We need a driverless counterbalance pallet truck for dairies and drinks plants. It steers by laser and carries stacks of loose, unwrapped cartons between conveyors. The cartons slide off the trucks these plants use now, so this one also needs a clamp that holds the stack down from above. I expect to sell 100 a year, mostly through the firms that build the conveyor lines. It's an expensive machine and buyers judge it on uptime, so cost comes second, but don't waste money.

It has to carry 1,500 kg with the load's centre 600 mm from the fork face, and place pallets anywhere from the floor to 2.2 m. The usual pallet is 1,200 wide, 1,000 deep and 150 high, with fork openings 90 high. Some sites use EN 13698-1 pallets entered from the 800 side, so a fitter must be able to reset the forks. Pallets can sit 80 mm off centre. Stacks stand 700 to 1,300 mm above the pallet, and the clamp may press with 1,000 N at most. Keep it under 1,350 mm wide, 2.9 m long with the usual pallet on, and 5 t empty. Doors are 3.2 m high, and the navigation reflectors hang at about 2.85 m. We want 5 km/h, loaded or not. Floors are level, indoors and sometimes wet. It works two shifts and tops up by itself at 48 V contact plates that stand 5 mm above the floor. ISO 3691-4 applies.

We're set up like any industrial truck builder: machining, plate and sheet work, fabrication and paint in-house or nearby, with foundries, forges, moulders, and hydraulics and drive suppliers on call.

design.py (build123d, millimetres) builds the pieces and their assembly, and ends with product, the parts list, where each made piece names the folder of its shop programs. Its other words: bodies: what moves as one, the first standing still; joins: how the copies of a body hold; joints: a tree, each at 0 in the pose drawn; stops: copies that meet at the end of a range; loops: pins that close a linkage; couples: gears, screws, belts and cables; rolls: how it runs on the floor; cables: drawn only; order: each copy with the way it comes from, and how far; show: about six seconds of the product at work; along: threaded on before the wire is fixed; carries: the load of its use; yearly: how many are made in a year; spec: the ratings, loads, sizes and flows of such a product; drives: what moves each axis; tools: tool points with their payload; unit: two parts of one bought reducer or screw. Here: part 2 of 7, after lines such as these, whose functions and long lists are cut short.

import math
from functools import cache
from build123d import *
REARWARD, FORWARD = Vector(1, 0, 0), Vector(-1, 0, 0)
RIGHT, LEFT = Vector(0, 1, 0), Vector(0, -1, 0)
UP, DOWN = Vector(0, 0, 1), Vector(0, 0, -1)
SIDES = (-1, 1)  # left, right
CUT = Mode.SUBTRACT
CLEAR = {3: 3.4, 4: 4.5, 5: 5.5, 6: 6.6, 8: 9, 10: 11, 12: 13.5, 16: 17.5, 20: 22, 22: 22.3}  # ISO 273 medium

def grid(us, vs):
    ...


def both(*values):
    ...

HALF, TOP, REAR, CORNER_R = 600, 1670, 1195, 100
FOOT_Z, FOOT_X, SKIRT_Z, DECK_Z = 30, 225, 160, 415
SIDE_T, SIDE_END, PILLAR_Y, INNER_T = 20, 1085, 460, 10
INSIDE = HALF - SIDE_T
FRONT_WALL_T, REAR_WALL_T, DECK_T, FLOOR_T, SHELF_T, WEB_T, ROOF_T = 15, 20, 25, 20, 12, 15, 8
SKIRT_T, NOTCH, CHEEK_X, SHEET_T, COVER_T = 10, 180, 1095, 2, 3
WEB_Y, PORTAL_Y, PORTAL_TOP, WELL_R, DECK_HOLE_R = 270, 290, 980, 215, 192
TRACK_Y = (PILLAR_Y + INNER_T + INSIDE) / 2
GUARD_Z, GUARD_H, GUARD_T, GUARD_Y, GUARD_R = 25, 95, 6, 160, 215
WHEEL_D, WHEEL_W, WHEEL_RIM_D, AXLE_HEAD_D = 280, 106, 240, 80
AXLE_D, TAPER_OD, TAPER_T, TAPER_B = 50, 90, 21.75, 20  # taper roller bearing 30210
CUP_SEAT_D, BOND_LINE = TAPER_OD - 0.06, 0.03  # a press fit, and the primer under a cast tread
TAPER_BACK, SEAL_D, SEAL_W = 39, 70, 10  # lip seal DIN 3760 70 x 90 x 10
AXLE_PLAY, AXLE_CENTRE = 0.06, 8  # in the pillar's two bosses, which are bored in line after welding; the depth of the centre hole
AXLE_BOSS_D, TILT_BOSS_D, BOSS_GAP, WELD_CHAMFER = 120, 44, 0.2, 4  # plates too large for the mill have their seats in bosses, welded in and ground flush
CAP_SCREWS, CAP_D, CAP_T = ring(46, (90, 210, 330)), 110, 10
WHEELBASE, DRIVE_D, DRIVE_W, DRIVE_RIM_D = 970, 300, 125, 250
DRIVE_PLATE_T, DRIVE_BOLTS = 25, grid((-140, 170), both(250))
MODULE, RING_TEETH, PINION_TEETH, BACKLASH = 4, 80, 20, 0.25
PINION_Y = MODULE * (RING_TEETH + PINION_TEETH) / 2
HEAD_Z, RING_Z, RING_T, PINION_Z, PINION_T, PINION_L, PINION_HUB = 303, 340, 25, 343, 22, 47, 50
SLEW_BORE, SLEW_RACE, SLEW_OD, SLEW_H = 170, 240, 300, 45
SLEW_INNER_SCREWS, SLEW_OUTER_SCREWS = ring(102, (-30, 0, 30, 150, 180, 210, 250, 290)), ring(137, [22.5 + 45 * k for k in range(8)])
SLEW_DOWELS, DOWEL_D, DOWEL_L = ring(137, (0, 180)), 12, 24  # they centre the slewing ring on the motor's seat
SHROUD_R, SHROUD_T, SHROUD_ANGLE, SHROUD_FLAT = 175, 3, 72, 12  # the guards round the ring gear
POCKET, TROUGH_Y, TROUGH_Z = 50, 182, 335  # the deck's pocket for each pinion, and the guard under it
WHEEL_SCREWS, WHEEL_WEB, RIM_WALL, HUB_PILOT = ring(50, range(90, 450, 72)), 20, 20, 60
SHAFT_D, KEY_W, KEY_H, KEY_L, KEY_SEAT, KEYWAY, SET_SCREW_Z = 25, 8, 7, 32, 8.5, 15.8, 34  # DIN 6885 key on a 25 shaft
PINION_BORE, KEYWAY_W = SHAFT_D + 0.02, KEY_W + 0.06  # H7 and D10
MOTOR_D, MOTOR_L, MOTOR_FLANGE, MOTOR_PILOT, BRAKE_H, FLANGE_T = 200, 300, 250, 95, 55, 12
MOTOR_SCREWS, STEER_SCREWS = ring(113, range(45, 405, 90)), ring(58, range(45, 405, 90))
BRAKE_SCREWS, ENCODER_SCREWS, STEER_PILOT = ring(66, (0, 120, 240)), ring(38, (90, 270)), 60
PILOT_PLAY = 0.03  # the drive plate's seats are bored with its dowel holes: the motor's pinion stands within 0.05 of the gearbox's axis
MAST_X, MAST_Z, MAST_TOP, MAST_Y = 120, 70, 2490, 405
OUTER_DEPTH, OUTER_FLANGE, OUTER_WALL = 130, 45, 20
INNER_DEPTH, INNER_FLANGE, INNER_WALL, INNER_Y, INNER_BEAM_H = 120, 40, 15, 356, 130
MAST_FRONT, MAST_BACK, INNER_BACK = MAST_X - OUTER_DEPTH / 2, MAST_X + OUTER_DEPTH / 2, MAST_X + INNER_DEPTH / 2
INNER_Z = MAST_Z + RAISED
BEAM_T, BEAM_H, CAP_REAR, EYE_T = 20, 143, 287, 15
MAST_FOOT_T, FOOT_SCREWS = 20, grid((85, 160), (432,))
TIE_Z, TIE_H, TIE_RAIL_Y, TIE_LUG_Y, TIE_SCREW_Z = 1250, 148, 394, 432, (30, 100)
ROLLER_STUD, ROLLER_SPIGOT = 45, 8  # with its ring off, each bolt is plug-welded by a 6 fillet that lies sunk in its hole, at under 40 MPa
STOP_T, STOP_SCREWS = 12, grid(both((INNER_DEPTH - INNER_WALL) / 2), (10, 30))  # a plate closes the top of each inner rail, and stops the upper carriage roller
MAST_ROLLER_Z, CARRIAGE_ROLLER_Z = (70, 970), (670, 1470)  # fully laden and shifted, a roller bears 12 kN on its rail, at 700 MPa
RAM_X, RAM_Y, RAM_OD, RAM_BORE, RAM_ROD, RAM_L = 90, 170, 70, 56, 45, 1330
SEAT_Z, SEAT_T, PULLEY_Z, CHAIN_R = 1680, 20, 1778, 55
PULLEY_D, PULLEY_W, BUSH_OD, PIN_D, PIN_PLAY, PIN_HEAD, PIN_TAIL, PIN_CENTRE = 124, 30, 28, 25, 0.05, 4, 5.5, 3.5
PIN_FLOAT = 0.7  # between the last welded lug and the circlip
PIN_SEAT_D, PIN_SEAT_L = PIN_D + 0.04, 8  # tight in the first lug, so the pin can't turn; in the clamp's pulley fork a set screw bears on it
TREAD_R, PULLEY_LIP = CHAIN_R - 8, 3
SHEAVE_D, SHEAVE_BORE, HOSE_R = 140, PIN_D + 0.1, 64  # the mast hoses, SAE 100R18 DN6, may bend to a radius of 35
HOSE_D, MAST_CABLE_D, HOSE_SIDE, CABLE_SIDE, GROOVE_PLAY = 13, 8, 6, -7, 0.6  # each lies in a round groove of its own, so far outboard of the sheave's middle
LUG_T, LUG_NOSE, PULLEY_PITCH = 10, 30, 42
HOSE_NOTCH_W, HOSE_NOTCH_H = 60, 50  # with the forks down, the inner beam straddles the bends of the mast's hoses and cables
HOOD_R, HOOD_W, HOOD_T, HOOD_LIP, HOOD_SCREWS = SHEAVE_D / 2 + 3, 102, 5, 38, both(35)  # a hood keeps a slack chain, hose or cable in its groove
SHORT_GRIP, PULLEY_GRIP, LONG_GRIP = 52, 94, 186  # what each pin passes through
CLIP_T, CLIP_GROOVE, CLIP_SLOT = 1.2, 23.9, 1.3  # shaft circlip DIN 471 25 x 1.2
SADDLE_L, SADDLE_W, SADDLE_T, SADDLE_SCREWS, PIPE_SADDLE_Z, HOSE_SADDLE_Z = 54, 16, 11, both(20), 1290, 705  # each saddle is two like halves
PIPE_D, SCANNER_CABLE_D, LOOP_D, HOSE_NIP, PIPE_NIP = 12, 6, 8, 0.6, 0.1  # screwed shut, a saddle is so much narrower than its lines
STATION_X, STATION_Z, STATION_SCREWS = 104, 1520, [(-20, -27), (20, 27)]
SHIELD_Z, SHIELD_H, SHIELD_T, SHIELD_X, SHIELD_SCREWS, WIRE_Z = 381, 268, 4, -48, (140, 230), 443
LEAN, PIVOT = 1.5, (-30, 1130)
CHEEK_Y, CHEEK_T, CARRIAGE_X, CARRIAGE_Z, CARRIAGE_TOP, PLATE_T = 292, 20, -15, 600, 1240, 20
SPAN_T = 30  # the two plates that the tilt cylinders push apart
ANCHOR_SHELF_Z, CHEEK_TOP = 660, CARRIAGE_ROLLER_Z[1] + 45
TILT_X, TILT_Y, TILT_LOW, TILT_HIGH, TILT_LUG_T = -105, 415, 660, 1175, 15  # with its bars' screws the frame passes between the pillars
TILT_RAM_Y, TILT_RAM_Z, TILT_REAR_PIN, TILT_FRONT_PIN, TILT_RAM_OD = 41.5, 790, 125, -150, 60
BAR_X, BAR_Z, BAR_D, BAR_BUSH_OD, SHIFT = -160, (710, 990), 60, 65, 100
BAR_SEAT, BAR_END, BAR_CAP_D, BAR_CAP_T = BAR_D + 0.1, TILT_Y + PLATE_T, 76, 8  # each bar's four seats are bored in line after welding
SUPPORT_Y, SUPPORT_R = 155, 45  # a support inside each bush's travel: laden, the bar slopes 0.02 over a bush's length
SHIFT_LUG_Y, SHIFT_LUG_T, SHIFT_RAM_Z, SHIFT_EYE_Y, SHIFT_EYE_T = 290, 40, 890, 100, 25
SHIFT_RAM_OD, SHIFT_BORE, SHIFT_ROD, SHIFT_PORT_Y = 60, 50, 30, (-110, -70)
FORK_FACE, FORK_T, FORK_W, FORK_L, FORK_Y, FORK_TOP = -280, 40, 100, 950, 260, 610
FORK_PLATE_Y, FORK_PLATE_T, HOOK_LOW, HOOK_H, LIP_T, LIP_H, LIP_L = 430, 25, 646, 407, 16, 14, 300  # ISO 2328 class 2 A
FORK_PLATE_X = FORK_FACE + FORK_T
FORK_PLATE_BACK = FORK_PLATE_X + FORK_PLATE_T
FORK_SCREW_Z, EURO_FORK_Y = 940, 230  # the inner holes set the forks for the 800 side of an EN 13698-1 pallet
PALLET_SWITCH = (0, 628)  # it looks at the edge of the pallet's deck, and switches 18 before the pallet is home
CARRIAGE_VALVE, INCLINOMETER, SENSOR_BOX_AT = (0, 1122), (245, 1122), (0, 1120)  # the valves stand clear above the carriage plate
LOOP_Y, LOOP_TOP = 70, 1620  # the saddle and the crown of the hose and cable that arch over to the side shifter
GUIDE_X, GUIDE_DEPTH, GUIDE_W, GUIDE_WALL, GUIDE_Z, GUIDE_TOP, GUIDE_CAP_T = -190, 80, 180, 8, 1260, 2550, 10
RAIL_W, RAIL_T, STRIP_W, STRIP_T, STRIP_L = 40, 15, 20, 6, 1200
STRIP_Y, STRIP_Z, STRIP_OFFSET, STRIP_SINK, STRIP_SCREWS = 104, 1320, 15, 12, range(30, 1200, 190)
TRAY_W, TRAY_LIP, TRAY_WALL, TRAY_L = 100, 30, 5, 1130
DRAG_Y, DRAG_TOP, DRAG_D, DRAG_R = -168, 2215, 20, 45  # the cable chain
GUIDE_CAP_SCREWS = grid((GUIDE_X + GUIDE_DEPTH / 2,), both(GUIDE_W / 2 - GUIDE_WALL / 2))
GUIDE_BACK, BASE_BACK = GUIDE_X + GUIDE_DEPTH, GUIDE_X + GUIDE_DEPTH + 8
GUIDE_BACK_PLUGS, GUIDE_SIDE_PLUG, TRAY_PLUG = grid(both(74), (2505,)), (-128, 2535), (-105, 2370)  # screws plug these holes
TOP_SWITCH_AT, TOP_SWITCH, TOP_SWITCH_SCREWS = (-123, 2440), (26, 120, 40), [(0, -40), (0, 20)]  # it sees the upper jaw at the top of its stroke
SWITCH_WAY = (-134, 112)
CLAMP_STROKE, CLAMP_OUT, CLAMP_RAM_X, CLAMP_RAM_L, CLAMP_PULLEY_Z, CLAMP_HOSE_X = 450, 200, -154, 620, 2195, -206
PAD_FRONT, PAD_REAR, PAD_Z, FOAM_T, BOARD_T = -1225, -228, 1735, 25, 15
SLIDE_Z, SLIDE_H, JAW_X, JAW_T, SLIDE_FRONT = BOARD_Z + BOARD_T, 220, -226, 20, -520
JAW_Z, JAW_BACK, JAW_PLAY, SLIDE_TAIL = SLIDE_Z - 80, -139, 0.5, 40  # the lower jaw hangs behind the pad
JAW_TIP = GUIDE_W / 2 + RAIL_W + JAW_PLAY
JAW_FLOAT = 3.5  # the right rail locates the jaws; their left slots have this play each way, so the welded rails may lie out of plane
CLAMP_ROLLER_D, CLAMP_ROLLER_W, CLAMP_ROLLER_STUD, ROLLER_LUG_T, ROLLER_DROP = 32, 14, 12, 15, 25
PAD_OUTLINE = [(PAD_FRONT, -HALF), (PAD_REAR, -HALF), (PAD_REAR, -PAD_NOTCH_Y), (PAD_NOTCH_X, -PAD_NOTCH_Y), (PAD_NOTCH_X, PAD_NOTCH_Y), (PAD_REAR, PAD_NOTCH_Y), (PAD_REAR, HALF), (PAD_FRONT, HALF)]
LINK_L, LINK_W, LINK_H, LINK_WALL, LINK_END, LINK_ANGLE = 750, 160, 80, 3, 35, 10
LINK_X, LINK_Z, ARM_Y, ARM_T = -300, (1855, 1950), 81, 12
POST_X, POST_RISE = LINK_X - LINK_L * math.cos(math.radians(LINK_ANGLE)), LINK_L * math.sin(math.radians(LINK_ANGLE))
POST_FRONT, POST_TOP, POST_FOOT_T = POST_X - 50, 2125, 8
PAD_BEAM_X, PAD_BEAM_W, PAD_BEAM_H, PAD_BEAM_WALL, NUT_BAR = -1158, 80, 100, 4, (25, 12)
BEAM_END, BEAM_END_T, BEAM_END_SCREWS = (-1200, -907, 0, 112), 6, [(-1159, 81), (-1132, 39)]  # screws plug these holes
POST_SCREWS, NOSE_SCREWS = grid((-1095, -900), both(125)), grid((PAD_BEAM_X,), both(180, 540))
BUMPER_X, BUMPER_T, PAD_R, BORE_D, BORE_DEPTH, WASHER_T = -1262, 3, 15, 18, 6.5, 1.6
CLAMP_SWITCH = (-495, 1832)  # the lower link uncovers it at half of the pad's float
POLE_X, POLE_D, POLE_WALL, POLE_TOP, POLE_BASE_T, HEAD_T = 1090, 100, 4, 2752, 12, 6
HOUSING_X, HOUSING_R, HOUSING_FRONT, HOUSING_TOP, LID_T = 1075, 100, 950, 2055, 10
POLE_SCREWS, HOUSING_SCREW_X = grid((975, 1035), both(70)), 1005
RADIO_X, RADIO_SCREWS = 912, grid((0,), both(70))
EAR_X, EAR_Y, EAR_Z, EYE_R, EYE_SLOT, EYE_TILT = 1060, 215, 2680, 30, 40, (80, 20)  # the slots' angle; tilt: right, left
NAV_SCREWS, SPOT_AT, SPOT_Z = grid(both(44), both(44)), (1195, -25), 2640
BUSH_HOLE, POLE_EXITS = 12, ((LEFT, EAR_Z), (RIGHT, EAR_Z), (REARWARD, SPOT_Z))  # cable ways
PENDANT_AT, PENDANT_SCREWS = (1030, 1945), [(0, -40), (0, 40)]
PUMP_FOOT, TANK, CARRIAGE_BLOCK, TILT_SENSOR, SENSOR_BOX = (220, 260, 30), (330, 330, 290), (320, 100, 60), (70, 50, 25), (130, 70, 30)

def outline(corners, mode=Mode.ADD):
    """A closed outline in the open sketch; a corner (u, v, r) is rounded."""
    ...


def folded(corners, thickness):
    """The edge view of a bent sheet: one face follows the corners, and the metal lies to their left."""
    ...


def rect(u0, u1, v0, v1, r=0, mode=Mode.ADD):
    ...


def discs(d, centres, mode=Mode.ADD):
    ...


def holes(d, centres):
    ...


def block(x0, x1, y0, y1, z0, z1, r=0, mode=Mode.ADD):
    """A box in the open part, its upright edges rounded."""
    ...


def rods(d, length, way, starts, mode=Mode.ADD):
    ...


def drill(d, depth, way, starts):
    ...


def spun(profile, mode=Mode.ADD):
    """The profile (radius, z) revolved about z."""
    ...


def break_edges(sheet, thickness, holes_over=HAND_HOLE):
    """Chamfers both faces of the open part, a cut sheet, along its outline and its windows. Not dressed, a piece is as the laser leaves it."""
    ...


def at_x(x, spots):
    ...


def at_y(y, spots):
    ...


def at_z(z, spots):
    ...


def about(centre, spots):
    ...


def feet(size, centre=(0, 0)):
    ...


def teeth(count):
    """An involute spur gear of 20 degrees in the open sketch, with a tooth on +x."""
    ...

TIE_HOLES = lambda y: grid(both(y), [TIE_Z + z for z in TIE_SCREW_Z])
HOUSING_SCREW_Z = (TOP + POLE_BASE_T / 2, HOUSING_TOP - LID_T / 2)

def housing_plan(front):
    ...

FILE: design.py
@cache
def make_pole():
    with BuildPart() as pole:
        with BuildSketch():
            Circle(POLE_D / 2)
            Circle(POLE_D / 2 - POLE_WALL, mode=CUT)
        extrude(amount=POLE_TOP - TOP - POLE_BASE_T)
        for way, z in POLE_EXITS:
            drill(BUSH_HOLE, POLE_D, way, [(0, 0, z - TOP - POLE_BASE_T)])
    return pole.part


@cache
def make_pole_base():
    with BuildPart() as base:
        with BuildSketch():
            housing_plan(HOUSING_FRONT)
            holes(POLE_D - 30, [(POLE_X, 0)])
            holes(30, [(HOUSING_FRONT + 25, 0)])
            holes(8, POLE_SCREWS)
        extrude(amount=POLE_BASE_T)
        for s in SIDES:
            drill(5, 16, LEFT * s, [(HOUSING_SCREW_X, s * HOUSING_R, POLE_BASE_T / 2)])
    return base.part


@cache
def make_housing_lid():
    with BuildPart() as lid:
        with BuildSketch():
            housing_plan(RADIO_X - 35)
            holes(POLE_D + 0.4, [(POLE_X, 0)])
            holes(CLEAR[5], about((RADIO_X, 0), RADIO_SCREWS))
        extrude(amount=LID_T)
        for s in SIDES:
            drill(5, 16, LEFT * s, [(HOUSING_SCREW_X, s * HOUSING_R, LID_T / 2)])
    return lid.part


@cache
def make_pole_housing(dressed=True):
    with BuildPart() as shell:
        with BuildSketch(Plane.XY.offset(TOP)):
            for r, mode in ((HOUSING_R + SHEET_T, Mode.ADD), (HOUSING_R, CUT)):
                rect(HOUSING_FRONT - 30, HOUSING_X, -r, r, mode=mode)
                discs(2 * r, [(HOUSING_X, 0)], mode)
        extrude(amount=HOUSING_TOP - TOP)
        with BuildSketch(Plane.XZ):
            outline([(HOUSING_FRONT - 30, TOP), (HOUSING_FRONT + 5, HOUSING_TOP), (HOUSING_FRONT - 30, HOUSING_TOP)])
            discs(CLEAR[5], grid((HOUSING_SCREW_X,), HOUSING_SCREW_Z))
        extrude(amount=2 * HOUSING_R, both=True, mode=CUT)
        drill(CLEAR[4], SHEET_T, LEFT, at_y(-HOUSING_R, about(PENDANT_AT, PENDANT_SCREWS)))
        if dressed:
            break_edges(shell, SHEET_T)
    return shell.part


def eye_place(side):
    return Pos(EAR_X, side * EAR_Y, EAR_Z) * Rot(0, EYE_TILT[side < 0], 0)


@cache
def make_head_plate(dressed=True):
    with BuildPart() as head:
        with BuildSketch(Plane.YZ.offset(EAR_X)):
            folded([(EAR_Y, EAR_Z - 50), (EAR_Y, POLE_TOP + HEAD_T, 2 * HEAD_T), (-EAR_Y, POLE_TOP + HEAD_T, 2 * HEAD_T), (-EAR_Y, EAR_Z - 50)], HEAD_T)
        extrude(amount=50, both=True)
        fillet(head.edges().filter_by(Axis.Y).group_by(Axis.Z)[0], 48)
        with BuildSketch(Plane.XY.offset(POLE_TOP)):
            outline([(EAR_X, -75), (SPOT_AT[0] + 22, -75, 20), (SPOT_AT[0] + 22, 75, 60), (EAR_X, 75)])
        extrude(amount=HEAD_T)
        drill(50, HEAD_T, UP, [(POLE_X, 0, POLE_TOP)])
        drill(CLEAR[5], HEAD_T, UP, at_z(POLE_TOP, about((POLE_X, 0), NAV_SCREWS)))
        drill(CLEAR[8], HEAD_T, UP, at_z(POLE_TOP, [SPOT_AT]))
        for s in SIDES:
            with BuildSketch(Plane(eye_place(s).position, x_dir=Plane(eye_place(s)).z_dir, z_dir=LEFT * s)):
                with PolarLocations(0, 2):
                    SlotArc(Edge.make_circle(EYE_R, start_angle=-EYE_SLOT / 2, end_angle=EYE_SLOT / 2), CLEAR[5])
            extrude(amount=HEAD_T, both=True, mode=CUT)
            drill(BUSH_HOLE, HEAD_T, LEFT * s, [eye_place(s).position])
        if dressed:
            break_edges(head, HEAD_T)
    return head.part


# ---- Wheels and steering
END_PLAY = 0.1  # of each wheel's pair of bearings
TAPER_SEAT = TAPER_BACK - TAPER_T - END_PLAY / 2
GAP_HALF = INSIDE - TRACK_Y
AXLE_END, AXLE_SEAT_D = 2 - GAP_HALF - INNER_T, AXLE_D - 0.02  # a g6 seat for a turning hub
AXLE_RELIEF, AXLE_HOLE = 30, 64  # the screw stretches over the relief, and so stays tight
CAP_BORE = AXLE_D + 0.06  # the axle's inner end bears in it


@cache
def make_load_wheel_centre():
    rim, bore, half = WHEEL_RIM_D / 2, CUP_SEAT_D / 2, WHEEL_W / 2
    side = [(bore - 5, TAPER_SEAT), (bore, TAPER_SEAT), (bore, half - 1), (bore + 1, half), (rim - 1, half), (rim, half - 1)]
    with BuildPart() as centre:
        spun([*side, *[(r, -z) for r, z in reversed(side)]])
    return centre.part


@cache
def make_load_axle():
    head, land, seat, end = AXLE_HEAD_D / 2, SEAL_D / 2, AXLE_SEAT_D / 2, GAP_HALF + SIDE_T
    with BuildPart() as axle:
        spun([(0, end - AXLE_CENTRE), (AXLE_CENTRE * math.tan(math.radians(30)), end), (head - 1, end), (head, end - 1), (head, GAP_HALF), (land, GAP_HALF), (land, TAPER_BACK + 1), (land - 5, TAPER_BACK), (seat, TAPER_BACK), (seat, AXLE_END + 1), (seat - 1, AXLE_END), (0, AXLE_END)])
        drill(16, AXLE_HOLE, UP, [(0, 0, AXLE_END)])
        drill(CLEAR[16], AXLE_RELIEF, UP, [(0, 0, AXLE_END)])
    return axle.part


# The axle screw clamps both cones on the spacer and a pack of shims. The pack, 0.9 to 1.8 thick, is picked with a dial gauge for an end play of 0.03 to 0.13
SHIM_OD, SHIM_T = 62, 1
SPACER_ID, SPACER_OD, SPACER_L = 50.2, 58, 2 * (TAPER_BACK - TAPER_B) - SHIM_T


@cache
def make_bearing_spacer():
    with BuildPart() as spacer:
        with BuildSketch():
            Circle(SPACER_OD / 2)
            Circle(SPACER_ID / 2, mode=CUT)
        extrude(amount=SPACER_L / 2, both=True)
    return spacer.part


@cache
def make_axle_cap():
    land, flange, face = SEAL_D / 2, CAP_D / 2, -GAP_HALF - INNER_T
    with BuildPart() as cap:
        spun([(CLEAR[16] / 2, face), (CAP_BORE / 2, face), (CAP_BORE / 2, -TAPER_BACK - 0.5), (CAP_BORE / 2 + 0.5, -TAPER_BACK), (land - 5, -TAPER_BACK), (land, -TAPER_BACK - 1), (land, face), (flange, face), (flange, face - CAP_T + 1), (flange - 1, face - CAP_T), (CLEAR[16] / 2, face - CAP_T)])
        drill(CLEAR[8], CAP_T, DOWN, at_z(face, CAP_SCREWS))
    return cap.part


@cache
def make_drive_wheel_rim():
    rim, dish, pilot, half = DRIVE_RIM_D / 2, DRIVE_RIM_D / 2 - RIM_WALL, HUB_PILOT / 2, DRIVE_W / 2
    with BuildPart() as wheel:
        spun([(pilot, 0), (dish, 0), (dish, -half), (rim - 1, -half), (rim, 1 - half), (rim, half - 1), (rim - 1, half), (dish, half), (dish, WHEEL_WEB), (pilot, WHEEL_WEB)])
        drill(CLEAR[12], WHEEL_WEB, UP, at_z(0, WHEEL_SCREWS))
    return wheel.part


@cache
def make_drive_plate():
    with BuildPart() as plate:
        with BuildSketch():
            rect(-180, 200, -280, 280, 20)
            holes(CLEAR[16], DRIVE_BOLTS)
            holes(MOTOR_PILOT + PILOT_PLAY, [(0, 0)])
            holes(10, MOTOR_SCREWS)
            holes(CLEAR[10], SLEW_OUTER_SCREWS)
            holes(DOWEL_D, SLEW_DOWELS)
            for y in both(PINION_Y):
                holes(STEER_PILOT + PILOT_PLAY, [(0, y)])
                holes(8, about((0, y), STEER_SCREWS))
        extrude(amount=DRIVE_PLATE_T)
    return plate.part


SHROUD_END = Vector(SHROUD_R, SHROUD_FLAT).rotate(Axis.Z, SHROUD_ANGLE)


@cache
def make_gear_guard():
    apex = SHROUD_R / math.cos(math.radians(SHROUD_ANGLE))
    with BuildPart() as guard:
        with BuildSketch():
            folded([(SHROUD_END.X, -SHROUD_END.Y), (apex, 0, SHROUD_R), (SHROUD_END.X, SHROUD_END.Y)], SHROUD_T)
        extrude(amount=PINION_Z - DECK_Z)
    return guard.part


@cache
def make_pinion_guard():
    wall, top = POCKET + SHROUD_T, DECK_Z - DECK_T
    with BuildPart() as guard:
        with BuildSketch(Plane.XZ.offset(-WEB_Y)):
            folded([(-wall, top), (-wall, TROUGH_Z, 2 * SHROUD_T), (wall, TROUGH_Z, 2 * SHROUD_T), (wall, top)], SHROUD_T)
        extrude(amount=WEB_Y - TROUGH_Y)
        block(5 - POCKET, POCKET - 5, 0, TROUGH_Y + 7, TROUGH_Z, top, mode=CUT)  # the gearbox turns here
    return guard.part


@cache
def make_ring_gear():
    with BuildPart() as gear:
        with BuildSketch():
            teeth(RING_TEETH)
            Circle(SLEW_BORE / 2, mode=CUT)
            holes(CLEAR[10], SLEW_INNER_SCREWS)
        extrude(amount=RING_T)
    return gear.part


@cache
def make_steering_pinion():
    with BuildPart() as pinion:
        with BuildSketch():
            teeth(PINION_TEETH)
        extrude(amount=PINION_T)
        rods(PINION_HUB, PINION_L, UP, [(0, 0, 0)])
        drill(PINION_BORE, PINION_L, UP, [(0, 0, 0)])
        block(0, KEYWAY, -KEYWAY_W / 2, KEYWAY_W / 2, 0, PINION_L, mode=CUT)
        drill(6, PINION_HUB / 2, REARWARD, [(0, 0, SET_SCREW_Z)])
    return pinion.part


# ---- Mast
INNER_HALF = INNER_Y - INNER_FLANGE
INNER_BEAM_X = INNER_BACK - INNER_WALL
ANCHOR_Z = TIE_Z + TIE_H
HOSE_Y, PIPE_Y, HOOD_Y = RAM_Y + PULLEY_PITCH, RAM_Y - 60, RAM_Y + PULLEY_PITCH / 2
PIPE_SADDLE_Y, TIE_SADDLE_X, HOOD_SCREW_X = PIPE_Y - HOSE_SIDE, BEAM_T - SADDLE_W / 2, INNER_BEAM_X + INNER_WALL / 2


def saddle_holes(y):
    return [middle + offset for middle in both(y) for offset in SADDLE_SCREWS]


def channel(depth, flange, wall):
    """Its back lies on the u axis, and its flanges point to +v."""
    rect(-depth / 2, depth / 2, 0, flange)
    rect(wall - depth / 2, depth / 2 - wall, wall, flange, mode=CUT)


def outer_rail(side):
    with BuildPart() as rail:
        with BuildSketch():
            channel(OUTER_DEPTH, OUTER_FLANGE, OUTER_WALL)
        extrude(amount=MAST_TOP - MAST_Z)
        drill(12, 28, FORWARD, [(OUTER_DEPTH / 2, MAST_Y - TIE_RAIL_Y, TIE_Z + z - MAST_Z) for z in TIE_SCREW_Z])
        drill(4, 12, RIGHT, at_y(0, about((STATION_X - MAST_X, STATION_Z - MAST_Z), STATION_SCREWS)))
        if side < 0:
            drill(5, 14, REARWARD, [(-OUTER_DEPTH / 2, 20, z - MAST_Z) for z in (WIRE_Z - 42, WIRE_Z + 42, *[SHIELD_Z + z for z in SHIELD_SCREWS])])
        else:
            mirror(about=Plane.YZ, mode=Mode.REPLACE)
    return rail.part


@cache
def make_left_outer_rail():
    return outer_rail(-1)


@cache
def make_right_outer_rail():
    return outer_rail(1)


@cache
def make_inner_rail():
    with BuildPart() as rail:
        with BuildSketch():
            channel(INNER_DEPTH, INNER_FLANGE, INNER_WALL)
        extrude(amount=MAST_TOP - INNER_Z)
        drill(ROLLER_STUD, INNER_WALL, RIGHT, at_y(0, grid((0,), MAST_ROLLER_Z)))
        drill(6, 20, DOWN, at_z(MAST_TOP - INNER_Z, STOP_SCREWS))
    return rail.part


@cache
def make_carriage_stop():
    with BuildPart() as stop:
        with BuildSketch():
            rect(-INNER_DEPTH / 2, INNER_DEPTH / 2, 0, INNER_FLANGE, 3)
            holes(CLEAR[6], STOP_SCREWS)
        extrude(amount=STOP_T)
    return stop.part


@cache
def make_mast_foot():
    with BuildPart() as foot:
        with BuildSketch():
            rect(MAST_FRONT + 2, MAST_BACK + BEAM_T, RAM_Y - 45, PILLAR_Y - 5, 6)
            holes(CLEAR[16], FOOT_SCREWS)
            holes(CLEAR[12], [(RAM_X, RAM_Y)])
        extrude(amount=MAST_FOOT_T / 2, both=True)
    return foot.part


@cache
def make_outer_beam():
    with BuildPart() as beam:
        with BuildSketch(Plane.YZ):
            rect(-MAST_Y, MAST_Y, 0, BEAM_H)
        extrude(amount=BEAM_T)
    return beam.part


@cache
def make_mast_cap(dressed=True):
    track, throat, pass_y = OUTER_DEPTH / 2 - OUTER_WALL, MAST_Y - OUTER_WALL, MAST_Y - OUTER_FLANGE
    half = [(MAST_BACK, pass_y), (MAST_X + track, pass_y), (MAST_X + track, throat), (MAST_X - track, throat), (MAST_X - track, pass_y), (MAST_FRONT, pass_y), (MAST_FRONT, MAST_Y), (CAP_REAR, MAST_Y, 25)]
    with BuildPart() as cap:
        with BuildSketch():
            outline([*half, *[(c[0], -c[1], *c[2:]) for c in reversed(half)]])
        extrude(amount=BEAM_T)
        if dressed:
            break_edges(cap, BEAM_T)
    return cap.part


@cache
def make_lifting_eye():
    """For craning the mast alone."""
    with BuildPart() as eye:
        with BuildSketch(Plane.YZ):
            outline([(0, 0), (76, 0, 30), (76, -BEAM_H, 38), (0, -BEAM_H)])
            holes(44, [(38, 38 - BEAM_H)])
        extrude(amount=EYE_T / 2, both=True)
    return eye.part


@cache
def make_mast_tie():
    with BuildPart() as tie:
        with BuildSketch(Plane.YZ):
            rect(5 - PILLAR_Y, PILLAR_Y - 5, TIE_Z, ANCHOR_Z, 6)
            holes(CLEAR[12], [*TIE_HOLES(TIE_RAIL_Y), *TIE_HOLES(TIE_LUG_Y)])
            holes(5, grid(saddle_holes(PIPE_SADDLE_Y), (PIPE_SADDLE_Z,)))
        extrude(amount=BEAM_T)
        drill(5, 14, DOWN, at_x(TIE_SADDLE_X, grid(saddle_holes(HOSE_Y), (ANCHOR_Z,))))
    return tie.part


@cache
def make_anchor_bracket():
    with BuildPart() as bracket:
        with BuildSketch():
            rect(RAM_X + 22, MAST_BACK, -34, 34)
            holes(RAM_OD + 0.6, [(RAM_X, 0)])
            holes(CLEAR[16], [(RAM_X + CHAIN_R, 0)])
        extrude(amount=-BEAM_T)
    return bracket.part


def inner_beam(height, dressed=False):
    with BuildPart() as beam:
        with BuildSketch(Plane.YZ):
            rect(-INNER_HALF, INNER_HALF, 0, height)
        extrude(amount=INNER_WALL)
        if dressed:
            break_edges(beam, INNER_WALL)
    return beam.part


@cache
def make_inner_beam(dressed=True):
    """It carries the ram seats and the pulleys; the hoods are screwed to its two ears."""
    notch, ear = RAM_Y + SHORT_GRIP / 2, PULLEY_Z + HOOD_R - SEAT_Z
    half = [(notch, 0, 5), (notch, HOSE_NOTCH_H, 10), (notch + HOSE_NOTCH_W, HOSE_NOTCH_H, 10), (notch + HOSE_NOTCH_W, 0, 5), (INNER_HALF, 0), (INNER_HALF, INNER_BEAM_H),
            (HOOD_Y + HOOD_W / 2, INNER_BEAM_H, 10), (HOOD_Y + HOOD_W / 2, ear), (HOOD_Y - HOOD_W / 2, ear), (HOOD_Y - HOOD_W / 2, INNER_BEAM_H, 10)]
    with BuildPart() as beam:
        with BuildSketch(Plane.YZ):
            outline([*half, *[(-c[0], *c[1:]) for c in reversed(half)]])
        extrude(amount=INNER_WALL)
        drill(6, 18, DOWN, [(INNER_WALL / 2, y + offset, ear) for y in both(HOOD_Y) for offset in HOOD_SCREWS])
        if dressed:
            break_edges(beam, INNER_WALL)
    return beam.part


@cache
def make_inner_top_beam(dressed=True):
    return inner_beam(INNER_BEAM_H, dressed)


@cache
def make_inner_foot_beam():
    return inner_beam(80)


@cache
def make_ram_seat():
    half = [(RAM_X - 32, 30), (RAM_X + 25, 30), (RAM_X + 35, SHORT_GRIP / 2), (INNER_BEAM_X, SHORT_GRIP / 2)]  # the mast's cable passes its narrow end
    with BuildPart() as seat:
        with BuildSketch():
            outline([*half, *[(x, -y) for x, y in reversed(half)]])
            rect(RAM_X + CHAIN_R - 14, INNER_BACK, -15, 15, 3, CUT)
            holes(CLEAR[12], [(RAM_X, 0)])
        extrude(amount=SEAT_T)
    return seat.part


@cache
def make_pulley_lug():
    low = SEAT_Z + SEAT_T - PULLEY_Z
    with BuildPart() as lug:
        with BuildSketch(Plane.XZ):
            outline([(-30, low), (INNER_BEAM_X - RAM_X, low), (INNER_BEAM_X - RAM_X, 30), (-30, 30, 28)])
            holes(PIN_D, [(0, 0)])
        extrude(amount=LUG_T / 2, both=True)
    return lug.part


@cache
def make_pulley():
    half = PULLEY_W / 2
    side = [(BUSH_OD / 2, half - 0.5), (BUSH_OD / 2 + 0.5, half), (PULLEY_D / 2, half), (PULLEY_D / 2, half - PULLEY_LIP), (TREAD_R, half - PULLEY_LIP)]
    with BuildPart() as pulley:
        spun([*side, *[(r, -z) for r, z in reversed(side)]])
    return pulley.part


SHEAVE_GROOVES = [(HOSE_SIDE, (HOSE_D + GROOVE_PLAY) / 2), (CABLE_SIDE, (MAST_CABLE_D + GROOVE_PLAY) / 2)]  # place and radius


@cache
def make_hose_sheave():
    rim, bore, half = SHEAVE_D / 2, SHEAVE_BORE / 2, PULLEY_W / 2
    side = [(bore, half - 0.5), (bore + 0.5, half), (rim, half)]
    with BuildPart() as sheave:
        spun([*side, *[(r, -z) for r, z in reversed(side)]])
        with BuildSketch(Plane.XZ):
            for z, r in SHEAVE_GROOVES:
                discs(2 * r, [(HOSE_R, z)])
                rect(HOSE_R, rim + r, z - r, z + r)
        revolve(axis=Axis.Z, mode=CUT)
    return sheave.part


@cache
def make_pulley_hood():
    """About the pulleys' axis: flat over their tops, then down at 45 degrees."""
    knee, drop = -HOOD_R * math.tan(math.radians(45 / 2)), HOOD_LIP * math.sin(math.radians(45))
    with BuildPart() as hood:
        with BuildSketch(Plane.XZ):
            folded([(knee - drop, HOOD_R - drop), (knee, HOOD_R, 1.5 * HOOD_T), (INNER_BACK - RAM_X, HOOD_R)], HOOD_T)
        extrude(amount=HOOD_W / 2, both=True)
        drill(CLEAR[6], HOOD_T, UP, at_z(HOOD_R, grid((HOOD_SCREW_X - RAM_X,), HOOD_SCREWS)))
    return hood.part


SADDLE_GROOVES = {  # place, line and nip of each groove
    "Saddle": [(HOSE_SIDE, HOSE_D, HOSE_NIP), (CABLE_SIDE, MAST_CABLE_D, HOSE_NIP)],
    "Pipe saddle": [(HOSE_SIDE, PIPE_D, PIPE_NIP), (CABLE_SIDE, SCANNER_CABLE_D, HOSE_NIP)],
    "Loop saddle": [(HOSE_SIDE, LOOP_D, HOSE_NIP), (CABLE_SIDE, LOOP_D, HOSE_NIP)]}


def saddle(grooves):
    """One half; its lines run along y, over its top face."""
    with BuildPart() as half:
        with BuildSketch(Plane.XZ):
            rect(-SADDLE_L / 2, SADDLE_L / 2, 0, SADDLE_T)
            for x, d, nip in grooves:
                holes(d, [(x, SADDLE_T + nip / 2)])
        extrude(amount=SADDLE_W / 2, both=True)
        drill(CLEAR[5], SADDLE_T, UP, [(x, 0, 0) for x in SADDLE_SCREWS])
    return half.part


@cache
def make_saddle():
    return saddle(SADDLE_GROOVES["Saddle"])


@cache
def make_pipe_saddle():
    return saddle(SADDLE_GROOVES["Pipe saddle"])


@cache
def make_loop_saddle():
    return saddle(SADDLE_GROOVES["Loop saddle"])

def pin_profile(grip):
    """From the head's end to the tail; the head bears at z = 0."""
    r, seat, groove = (PIN_D - PIN_PLAY) / 2, PIN_SEAT_D / 2, CLIP_GROOVE / 2
    clip, tail = -grip - PIN_FLOAT, -grip - PIN_TAIL
    return [(0, PIN_HEAD), (15, PIN_HEAD), (15.5, PIN_HEAD - 0.5), (15.5, 0), (seat, 0), (seat, -PIN_SEAT_L), (r, -PIN_SEAT_L),
            (r, clip), (groove, clip), (groove, clip - CLIP_SLOT), (r, clip - CLIP_SLOT), (r, tail + 1), (r - 1, tail), (PIN_CENTRE * math.tan(math.radians(30)), tail), (0, tail + PIN_CENTRE)]


def pin(grip):
    with BuildPart() as bolt:
        spun(pin_profile(grip))
    return bolt.part


@cache
def make_short_pin():
    return pin(SHORT_GRIP)


@cache
def make_pulley_pin():
    return pin(PULLEY_GRIP)


@cache
def make_long_pin():
    return pin(LONG_GRIP)


@cache
def make_encoder_shield():
    with BuildPart() as shield:
        with BuildSketch():
            folded([(MAST_FRONT, 5 - MAST_Y), (MAST_FRONT, OUTER_FLANGE - MAST_Y, 2 * SHIELD_T), (SHIELD_X, OUTER_FLANGE - MAST_Y)], SHIELD_T)
        extrude(amount=SHIELD_H)
        block(MAST_FRONT - 45, MAST_FRONT, -MAST_Y, 0, 0, SHIELD_SCREWS[0] - 18, mode=CUT)
        drill(CLEAR[5], SHIELD_T, FORWARD, at_x(MAST_FRONT, grid((20 - MAST_Y,), SHIELD_SCREWS)))
    return shield.part


# ---- Carriage, tilt frame, side shifter
def ram_windows():
    for y in both(TILT_RAM_Y):
        rect(y - 31.5, y + 31.5, TILT_RAM_Z - 45, TILT_RAM_Z + 45, 8, CUT)


@cache
def make_carriage_cheek(dressed=True):
    back = MAST_X + 40
    with BuildPart() as cheek:
        with BuildSketch(Plane.XZ):
            outline([(CARRIAGE_X - 5, CARRIAGE_Z, 10), (back, CARRIAGE_Z, 20), (back, CHEEK_TOP, 20), (MAST_X - 40, CHEEK_TOP, 20), (CARRIAGE_X - 5, CARRIAGE_TOP, 20), (PIVOT[0] - 38, PIVOT[1] + 30, 30), (PIVOT[0] - 38, PIVOT[1] - 30, 30), (CARRIAGE_X - 5, PIVOT[1] - 80, 30)])
            holes(TILT_BOSS_D + BOSS_GAP, [PIVOT])
            holes(ROLLER_STUD, grid((MAST_X,), CARRIAGE_ROLLER_Z))
            holes(40, [(TILT_REAR_PIN, TILT_RAM_Z)])
        extrude(amount=CHEEK_T / 2, both=True)
        if dressed:
            break_edges(cheek, CHEEK_T)
    return cheek.part


@cache
def make_tilt_boss():
    half, rim = CHEEK_T / 2, TILT_BOSS_D / 2
    side = [(BUSH_OD / 2, half), (rim - WELD_CHAMFER, half), (rim, half - WELD_CHAMFER)]
    with BuildPart() as seat_ring:
        spun([*side, *[(r, -z) for r, z in reversed(side)]])
    return seat_ring.part


@cache
def make_carriage_plate(dressed=True):
    with BuildPart() as plate:
        with BuildSketch(Plane.YZ):
            rect(-CHEEK_Y, CHEEK_Y, ANCHOR_SHELF_Z - 20, PIVOT[1] - 70)
            ram_windows()
        extrude(amount=SPAN_T)
        drill(5, 14, FORWARD, at_x(SPAN_T, grid(saddle_holes(HOSE_Y), (HOSE_SADDLE_Z,))))
        if dressed:
            break_edges(plate, SPAN_T)
    return plate.part


@cache
def make_wire_arm():
    with BuildPart() as arm:
        with BuildSketch():
            outline([(-12, 0), (-12, -85, 8), (12, -85, 8), (12, 0)])
            holes(CLEAR[5], [(0, 20 - MAST_Y + CHEEK_Y + CHEEK_T)])  # the draw wire's eye hooks in here
        extrude(amount=LUG_T)
    return arm.part


@cache
def make_anchor_shelf():
    with BuildPart() as shelf:
        with BuildSketch():
            outline([(CARRIAGE_X + SPAN_T, -28), (RAM_X - 37, -28, 8), (RAM_X - 37, 28, 8), (CARRIAGE_X + SPAN_T, 28)])
            holes(CLEAR[16], [(RAM_X - CHAIN_R, 0)])
        extrude(amount=PLATE_T)
    return shelf.part


def lug(reach, root, thickness, hole=PIN_D):
    """Its pin lies at the origin, and its root at +x."""
    with BuildPart() as ear:
        with BuildSketch(Plane.XZ):
            outline([(reach, -root), (reach, root), (0, LUG_NOSE), (-LUG_NOSE, LUG_NOSE, 24), (-LUG_NOSE, -LUG_NOSE, 24), (0, -LUG_NOSE)])
            holes(hole, [(0, 0)])
        extrude(amount=thickness / 2, both=True)
    return ear.part


@cache
def make_ram_rear_lug():
    return lug(TILT_REAR_PIN - CARRIAGE_X - SPAN_T, 65, PLATE_T)


@cache
def make_ram_front_lug():
    return lug(TILT_X - TILT_FRONT_PIN, 55, PLATE_T)


@cache
def make_tilt_lug():
    return lug(PIVOT[0] - TILT_X - SPAN_T, 40, TILT_LUG_T)


@cache
def make_tilt_plate(dressed=True):
    with BuildPart() as plate:
        with BuildSketch(Plane.YZ):
            rect(-TILT_Y, TILT_Y, TILT_LOW, TILT_HIGH)
            ram_windows()
            rect(SHIFT_PORT_Y[0] - 22, SHIFT_PORT_Y[1] + 22, SHIFT_RAM_Z - 22, SHIFT_RAM_Z + 26, 20, CUT)  # for the shift cylinder's ports
            holes(6, [*feet(CARRIAGE_BLOCK, CARRIAGE_VALVE), *feet(TILT_SENSOR[1::-1], INCLINOMETER)])
        extrude(amount=SPAN_T)
        if dressed:
            break_edges(plate, SPAN_T)
    return plate.part


@cache
def make_tilt_cheek(dressed=True):
    with BuildPart() as cheek:
        with BuildSketch(Plane.XZ):
            outline([(TILT_X + SPAN_T, TILT_LOW), (TILT_X + SPAN_T, TILT_HIGH), (TILT_X - 15, TILT_HIGH, 15), (BAR_X - 50, BAR_Z[1] + 50, 30), (BAR_X - 50, TILT_LOW, 30)])
            holes(BAR_SEAT, grid((BAR_X,), BAR_Z))
            holes(CLEAR[12], [(BAR_X, SHIFT_RAM_Z)])
            holes(40, [(TILT_FRONT_PIN, TILT_RAM_Z)])
        extrude(amount=PLATE_T / 2, both=True)
        if dressed:
            break_edges(cheek, PLATE_T)
    return cheek.part


@cache
def make_bar_support():
    root, nose = TILT_X - BAR_X, SUPPORT_R - 5
    with BuildPart() as support:
        with BuildSketch(Plane.XZ):
            outline([(root, -SUPPORT_R), (root, SUPPORT_R), (-SUPPORT_R, SUPPORT_R, nose), (-SUPPORT_R, -SUPPORT_R, nose)])
            Circle(BAR_SEAT / 2, mode=CUT)
        extrude(amount=PLATE_T / 2, both=True)
    return support.part


@cache
def make_shift_bar():
    with BuildPart() as bar:
        rods(BAR_D, 2 * BAR_END, UP, [(0, 0, -BAR_END)])
        for s in SIDES:
            drill(12, 28, DOWN * s, [(0, 0, s * BAR_END)])
    return bar.part


@cache
def make_bar_cap():
    with BuildPart() as cap:
        with BuildSketch():
            Circle(BAR_CAP_D / 2)
            Circle(CLEAR[12] / 2, mode=CUT)
        extrude(amount=BAR_CAP_T)
    return cap.part


@cache
def make_shift_lug(dressed=True):
    with BuildPart() as ear:
        with BuildSketch(Plane.XZ):
            outline([(FORK_PLATE_BACK, BAR_Z[0] - 47), (BAR_X + 50, BAR_Z[0] - 47, 40), (BAR_X + 50, BAR_Z[1] + 47, 40), (FORK_PLATE_BACK, BAR_Z[1] + 47)])
            holes(BAR_BUSH_OD, grid((BAR_X,), BAR_Z))
            holes(72, [(BAR_X, SHIFT_RAM_Z)])
        extrude(amount=SHIFT_LUG_T / 2, both=True)
        if dressed:
            break_edges(ear, SHIFT_LUG_T)
    return ear.part


@cache
def make_shift_eye():
    return lug(BAR_X - FORK_PLATE_BACK, 34, SHIFT_EYE_T, CLEAR[12])


@cache
def make_fork_plate(dressed=True):
    low, high = HOOK_LOW + LIP_H, HOOK_LOW + HOOK_H - LIP_H
    half = [(36, PALLET_SWITCH[1] - 36, 24), (36, low, 12), (FORK_PLATE_Y, low), (FORK_PLATE_Y, high), (110, high, 12), (110, GUIDE_Z - PLATE_T)]
    with BuildPart() as plate:
        with BuildSketch(Plane.YZ):
            outline([*half, *[(-c[0], *c[1:]) for c in reversed(half)]])
            rect(-70, 70, 760, 1000, 30, CUT)
            holes(16, grid(both(FORK_Y, EURO_FORK_Y), (FORK_SCREW_Z,)))
            holes(6, feet(SENSOR_BOX, SENSOR_BOX_AT))
            holes(18, [PALLET_SWITCH])
        extrude(amount=FORK_PLATE_T)
        if dressed:
            break_edges(plate, FORK_PLATE_T)
    return plate.part


@cache
def make_hook_lip():
    with BuildPart() as lip:
        with BuildSketch(Plane.XZ):
            Rectangle(LIP_T, LIP_H)
        extrude(amount=LIP_L / 2, both=True)
    return lip.part


@cache
def make_guide_base(dressed=True):
    with BuildPart() as base:
        with BuildSketch():
            rect(FORK_PLATE_X, BASE_BACK, -205, 150, 10)
            holes(CLEAR[12], [(CLAMP_RAM_X, 0)])
            holes(CLEAR[16], [(CLAMP_RAM_X, -CHAIN_R)])
            holes(26, [(CLAMP_HOSE_X, 0), (CLAMP_RAM_X + 12, DRAG_Y), SWITCH_WAY])  # hose and cables
        extrude(amount=-PLATE_T)
        drill(5, 14, FORWARD, [(BASE_BACK, LOOP_Y + y, -PLATE_T / 2) for y in SADDLE_SCREWS])
        if dressed:
            break_edges(base, PLATE_T)
    return base.part


@cache
def make_guide_rib():
    with BuildPart() as rib:
        with BuildSketch(Plane.XZ):
            outline([(0, 0), (0, -180), (20, -180), (105, -20), (105, 0)])
        extrude(amount=LUG_T / 2, both=True)
    return rib.part


# ---- Top clamp
@cache
def make_guide_column():
    with BuildPart() as column:
        with BuildSketch():
            channel(GUIDE_W, GUIDE_DEPTH, GUIDE_WALL)
        extrude(amount=GUIDE_TOP - GUIDE_Z)
        drill(4, 14, DOWN, [(y, GUIDE_DEPTH / 2, GUIDE_TOP - GUIDE_Z) for _, y in GUIDE_CAP_SCREWS])
        drill(6, GUIDE_WALL, RIGHT, [(y, 0, z - GUIDE_Z) for y, z in GUIDE_BACK_PLUGS])
        for d, s, spots in ((6, -1, [GUIDE_SIDE_PLUG]), (5, 1, about(TOP_SWITCH_AT, TOP_SWITCH_SCREWS))):
            drill(d, GUIDE_WALL, FORWARD * s, [(s * GUIDE_W / 2, GUIDE_BACK - x, z - GUIDE_Z) for x, z in spots])
    return column.part


@cache
def make_guide_rail():
    with BuildPart() as rail:
        with BuildSketch():
            rect(-RAIL_T / 2, RAIL_T / 2, GUIDE_W / 2 - STRIP_Y, GUIDE_W / 2 + RAIL_W - STRIP_Y)
        extrude(amount=GUIDE_TOP - GUIDE_Z)
        drill(5, RAIL_T, REARWARD, [(-RAIL_T / 2, 0, STRIP_Z - GUIDE_Z + z) for z in (*STRIP_SCREWS, *[STRIP_L - STRIP_OFFSET - z for z in STRIP_SCREWS])])
    return rail.part


@cache
def make_guide_strip():
    with BuildPart() as strip:
        with BuildSketch():
            rect(0, STRIP_L, -STRIP_W / 2, STRIP_W / 2)
        extrude(amount=STRIP_T)
        with Locations(*[(x, 0, STRIP_T) for x in STRIP_SCREWS]):
            CounterSinkHole(CLEAR[5] / 2, STRIP_SINK / 2, counter_sink_angle=90)
    return strip.part


@cache
def make_guide_cap():
    with BuildPart() as cap:
        with BuildSketch():
            rect(GUIDE_X - 10, GUIDE_X + GUIDE_DEPTH, -GUIDE_W / 2 - RAIL_W, GUIDE_W / 2 + RAIL_W, 6)
            holes(CLEAR[4], GUIDE_CAP_SCREWS)
        extrude(amount=GUIDE_CAP_T)
    return cap.part


@cache
def make_chain_tray():
    with BuildPart() as tray:
        with BuildSketch():
            outline([(0, 0), (TRAY_W, 0), (TRAY_W, TRAY_WALL), (TRAY_WALL, TRAY_WALL), (TRAY_WALL, TRAY_LIP), (0, TRAY_LIP)])
        extrude(amount=TRAY_L)
        drill(14, TRAY_WALL, RIGHT, at_y(0, grid((TRAY_W + GUIDE_W / 2 - STRIP_Y,), [STRIP_Z + STRIP_L - STRIP_OFFSET - z - GUIDE_Z for z in STRIP_SCREWS[1:]])))  # the driver's way to the strip's screws
        drill(6, TRAY_WALL, RIGHT, [(TRAY_W + GUIDE_W / 2 + TRAY_PLUG[0], 0, TRAY_PLUG[1] - GUIDE_Z)])
    return tray.part


def jaw(tongue):
    face, back, hook, outside = GUIDE_X - STRIP_T - JAW_PLAY, GUIDE_X + RAIL_T + STRIP_T + JAW_PLAY, GUIDE_W / 2 + 8, JAW_TIP + 20
    half = [(JAW_X, outside, 4), (JAW_BACK, outside, 4), (JAW_BACK, hook, 4), (back, hook), (back, JAW_TIP), (face, JAW_TIP)]
    relief = JAW_FLOAT - JAW_PLAY
    with BuildPart() as plate:
        with BuildSketch():
            outline([*half, *[(c[0], -c[1], *c[2:]) for c in reversed(half)]])
            rect(face - relief, back + relief, -JAW_TIP, -GUIDE_W / 2, mode=CUT)
            if tongue:
                outline([(face, CHAIN_R - 22), (CLAMP_RAM_X + 22, CHAIN_R - 22, 15), (CLAMP_RAM_X + 22, CHAIN_R + 22, 15), (face, CHAIN_R + 22)])
                holes(CLEAR[16], [(CLAMP_RAM_X, CHAIN_R)])
        extrude(amount=JAW_T)
    return plate.part


@cache
def make_upper_jaw():
    return jaw(False)


@cache
def make_lower_jaw():
    return jaw(True)


@cache
def make_roller_lug():
    with BuildPart() as ear:
        with BuildSketch(Plane.XZ):
            outline([(20, ROLLER_DROP), (-20, ROLLER_DROP), (-20, -21, 16), (20, -21, 16)])
            Circle(CLAMP_ROLLER_STUD / 2, mode=CUT)
        extrude(amount=ROLLER_LUG_T / 2, both=True)
    return ear.part


@cache
def make_slide_cheek(dressed=True):
    with BuildPart() as cheek:
        with BuildSketch(Plane.XZ):
            outline([(JAW_X, JAW_Z), (JAW_X, SLIDE_Z + SLIDE_H), (SLIDE_FRONT, SLIDE_Z + SLIDE_H, 15), (SLIDE_FRONT, SLIDE_Z, 5), (JAW_X - SLIDE_TAIL, SLIDE_Z, 10), (JAW_X - SLIDE_TAIL, JAW_Z, 10)])
            holes(PIN_D, grid((LINK_X,), LINK_Z))
            holes(18, [CLAMP_SWITCH])
        extrude(amount=ARM_T / 2, both=True)
        if dressed:
            break_edges(cheek, ARM_T)
    return cheek.part


@cache
def make_link_stop():
    with BuildPart() as stop:
        with BuildSketch():
            rect(SLIDE_FRONT + 10, SLIDE_FRONT + 90, -ARM_Y, ARM_Y)
        extrude(amount=LINK_Z[0] - LINK_H / 2 - SLIDE_Z)
    return stop.part


@cache
def make_clamp_link():
    with BuildPart() as link:
        with BuildSketch(Plane.YZ.offset(LINK_END)):
            RectangleRounded(LINK_W, LINK_H, 2 * LINK_WALL)
            RectangleRounded(LINK_W - 2 * LINK_WALL, LINK_H - 2 * LINK_WALL, LINK_WALL, mode=CUT)
        extrude(amount=-LINK_L - 2 * LINK_END)
        drill(PIN_D, LINK_W, RIGHT, at_y(-LINK_W / 2, grid((0, -LINK_L), (0,))))
    return link.part


@cache
def make_post_cheek(dressed=True):
    foot = SLIDE_Z + POST_FOOT_T
    with BuildPart() as cheek:
        with BuildSketch(Plane.XZ):
            outline([(POST_FRONT, foot), (POST_X + 160, foot), (POST_X + 35, LINK_Z[0] + 60, 40), (POST_X + 35, POST_TOP, 12), (POST_FRONT, POST_TOP)])
            holes(PIN_D, [(POST_X, z + POST_RISE) for z in LINK_Z])
        extrude(amount=ARM_T / 2, both=True)
        if dressed:
            break_edges(cheek, ARM_T)
    return cheek.part


@cache
def make_post_face(dressed=True):
    with BuildPart() as face:
        with BuildSketch(Plane.YZ):
            rect(-ARM_Y, ARM_Y, SLIDE_Z + POST_FOOT_T, POST_TOP)
        extrude(amount=GUARD_T)
        if dressed:
            break_edges(face, GUARD_T)
    return face.part


@cache
def make_post_foot():
    with BuildPart() as foot:
        with BuildSketch():
            rect(POST_SCREWS[0][0] - 20, POST_SCREWS[-1][0] + 40, -145, 145, 15)
            holes(8, POST_SCREWS)
        extrude(amount=POST_FOOT_T)
    return foot.part


@cache
def make_pad_board():
    with BuildPart() as board:
        with BuildSketch():
            outline([(*corner, PAD_R) for corner in PAD_OUTLINE])
            holes(CLEAR[8], [*POST_SCREWS, *NOSE_SCREWS])
        extrude(amount=BOARD_T)
        drill(BORE_D, BORE_DEPTH, UP, at_z(0, [*POST_SCREWS, *NOSE_SCREWS]))
    return board.part


@cache
def make_pad_foam():
    with BuildPart() as foam:
        with BuildSketch():
            outline([(*corner, PAD_R) for corner in PAD_OUTLINE])
        extrude(amount=FOAM_T)
    return foam.part


@cache
def make_pad_nose(dressed=True):
    with BuildPart() as nose:
        with BuildSketch(Plane.XZ):
            folded([(BUMPER_X + 50, 122), (BUMPER_X, 68, 3 * BUMPER_T), (BUMPER_X, 0, 3 * BUMPER_T), (PAD_BEAM_X + PAD_BEAM_W / 2, 0)], BUMPER_T)
        extrude(amount=HALF, both=True)
        drill(CLEAR[8], BUMPER_T, UP, at_z(0, NOSE_SCREWS))
        if dressed:
            break_edges(nose, BUMPER_T)
    return nose.part


PAD_BEAM_HALF, NUT_BAR_HALF, PAD_BEAM_Z = HALF - BEAM_END_T, HALF - BEAM_END_T - 5, SLIDE_Z + BUMPER_T


@cache
def make_pad_beam():
    with BuildPart() as beam:
        with BuildSketch(Plane.XZ):
            RectangleRounded(PAD_BEAM_W, PAD_BEAM_H, PAD_BEAM_WALL + 1)
            RectangleRounded(PAD_BEAM_W - 2 * PAD_BEAM_WALL, PAD_BEAM_H - 2 * PAD_BEAM_WALL, 1, mode=CUT)
        extrude(amount=PAD_BEAM_HALF, both=True)
        drill(CLEAR[8], PAD_BEAM_WALL, UP, [(0, y, -PAD_BEAM_H / 2) for _, y in NOSE_SCREWS])
    return beam.part


@cache
def make_nut_bar():
    # It lies in the pad's beam
    with BuildPart() as bar:
        with BuildSketch(Plane.XZ):
            Rectangle(*NUT_BAR)
        extrude(amount=NUT_BAR_HALF, both=True)
        drill(8, NUT_BAR[1], UP, [(0, y, -NUT_BAR[1] / 2) for _, y in NOSE_SCREWS])
    return bar.part


@cache
def make_beam_end():
    with BuildPart() as end:
        with BuildSketch(Plane.XZ):
            rect(*BEAM_END, 3)
            holes(6, BEAM_END_SCREWS)
        extrude(amount=BEAM_END_T / 2, both=True)
    return end.part


# ---- Bought: units as sold
TAPER_ROLLER_BEARING_BORE = 50  # bore
TAPER_ROLLER_BEARING_OD = 90  # outside diameter
TAPER_ROLLER_BEARING_T = 21.75  # width in all, back to back
TAPER_ROLLER_BEARING_B = 20  # width of the inner ring
TAPER_ROLLER_BEARING_CW = 17  # width of the outer ring
TAPER_ROLLER_BEARING_RI = 1.5  # inner ring: corner radius at the back, smallest
TAPER_ROLLER_BEARING_RO = 1.5  # outer ring: corner radius at the back, smallest
TAPER_ROLLER_BEARING_ROLLER = 9.4  # roller diameter, middle
TAPER_ROLLER_BEARING_N = 20  # rollers
TAPER_ROLLER_BEARING_ANGLE = 15.996  # outer raceway from the axis
TAPER_ROLLER_BEARING_LEAN = 14.12  # roller axis from the shaft's axis
TAPER_ROLLER_BEARING_APEX = -127.99  # height where the cones meet
TAPER_ROLLER_BEARING_S = 143.474  # from there to the roller's middle


def make_taper_roller_bearing_outer_ring():
    slope = math.tan(math.radians(TAPER_ROLLER_BEARING_ANGLE))
    with BuildPart() as ring:
        Cylinder(TAPER_ROLLER_BEARING_OD / 2, TAPER_ROLLER_BEARING_CW, align=(Align.CENTER, Align.CENTER, Align.MIN))
        fillet(ring.edges().filter_by(GeomType.CIRCLE).sort_by(Axis.Z)[0], TAPER_ROLLER_BEARING_RO)
        Cone(0.04 - TAPER_ROLLER_BEARING_APEX * slope, 0.04 + (TAPER_ROLLER_BEARING_CW - TAPER_ROLLER_BEARING_APEX) * slope, TAPER_ROLLER_BEARING_CW, align=(Align.CENTER, Align.CENTER, Align.MIN), mode=Mode.SUBTRACT)
    return ring.part
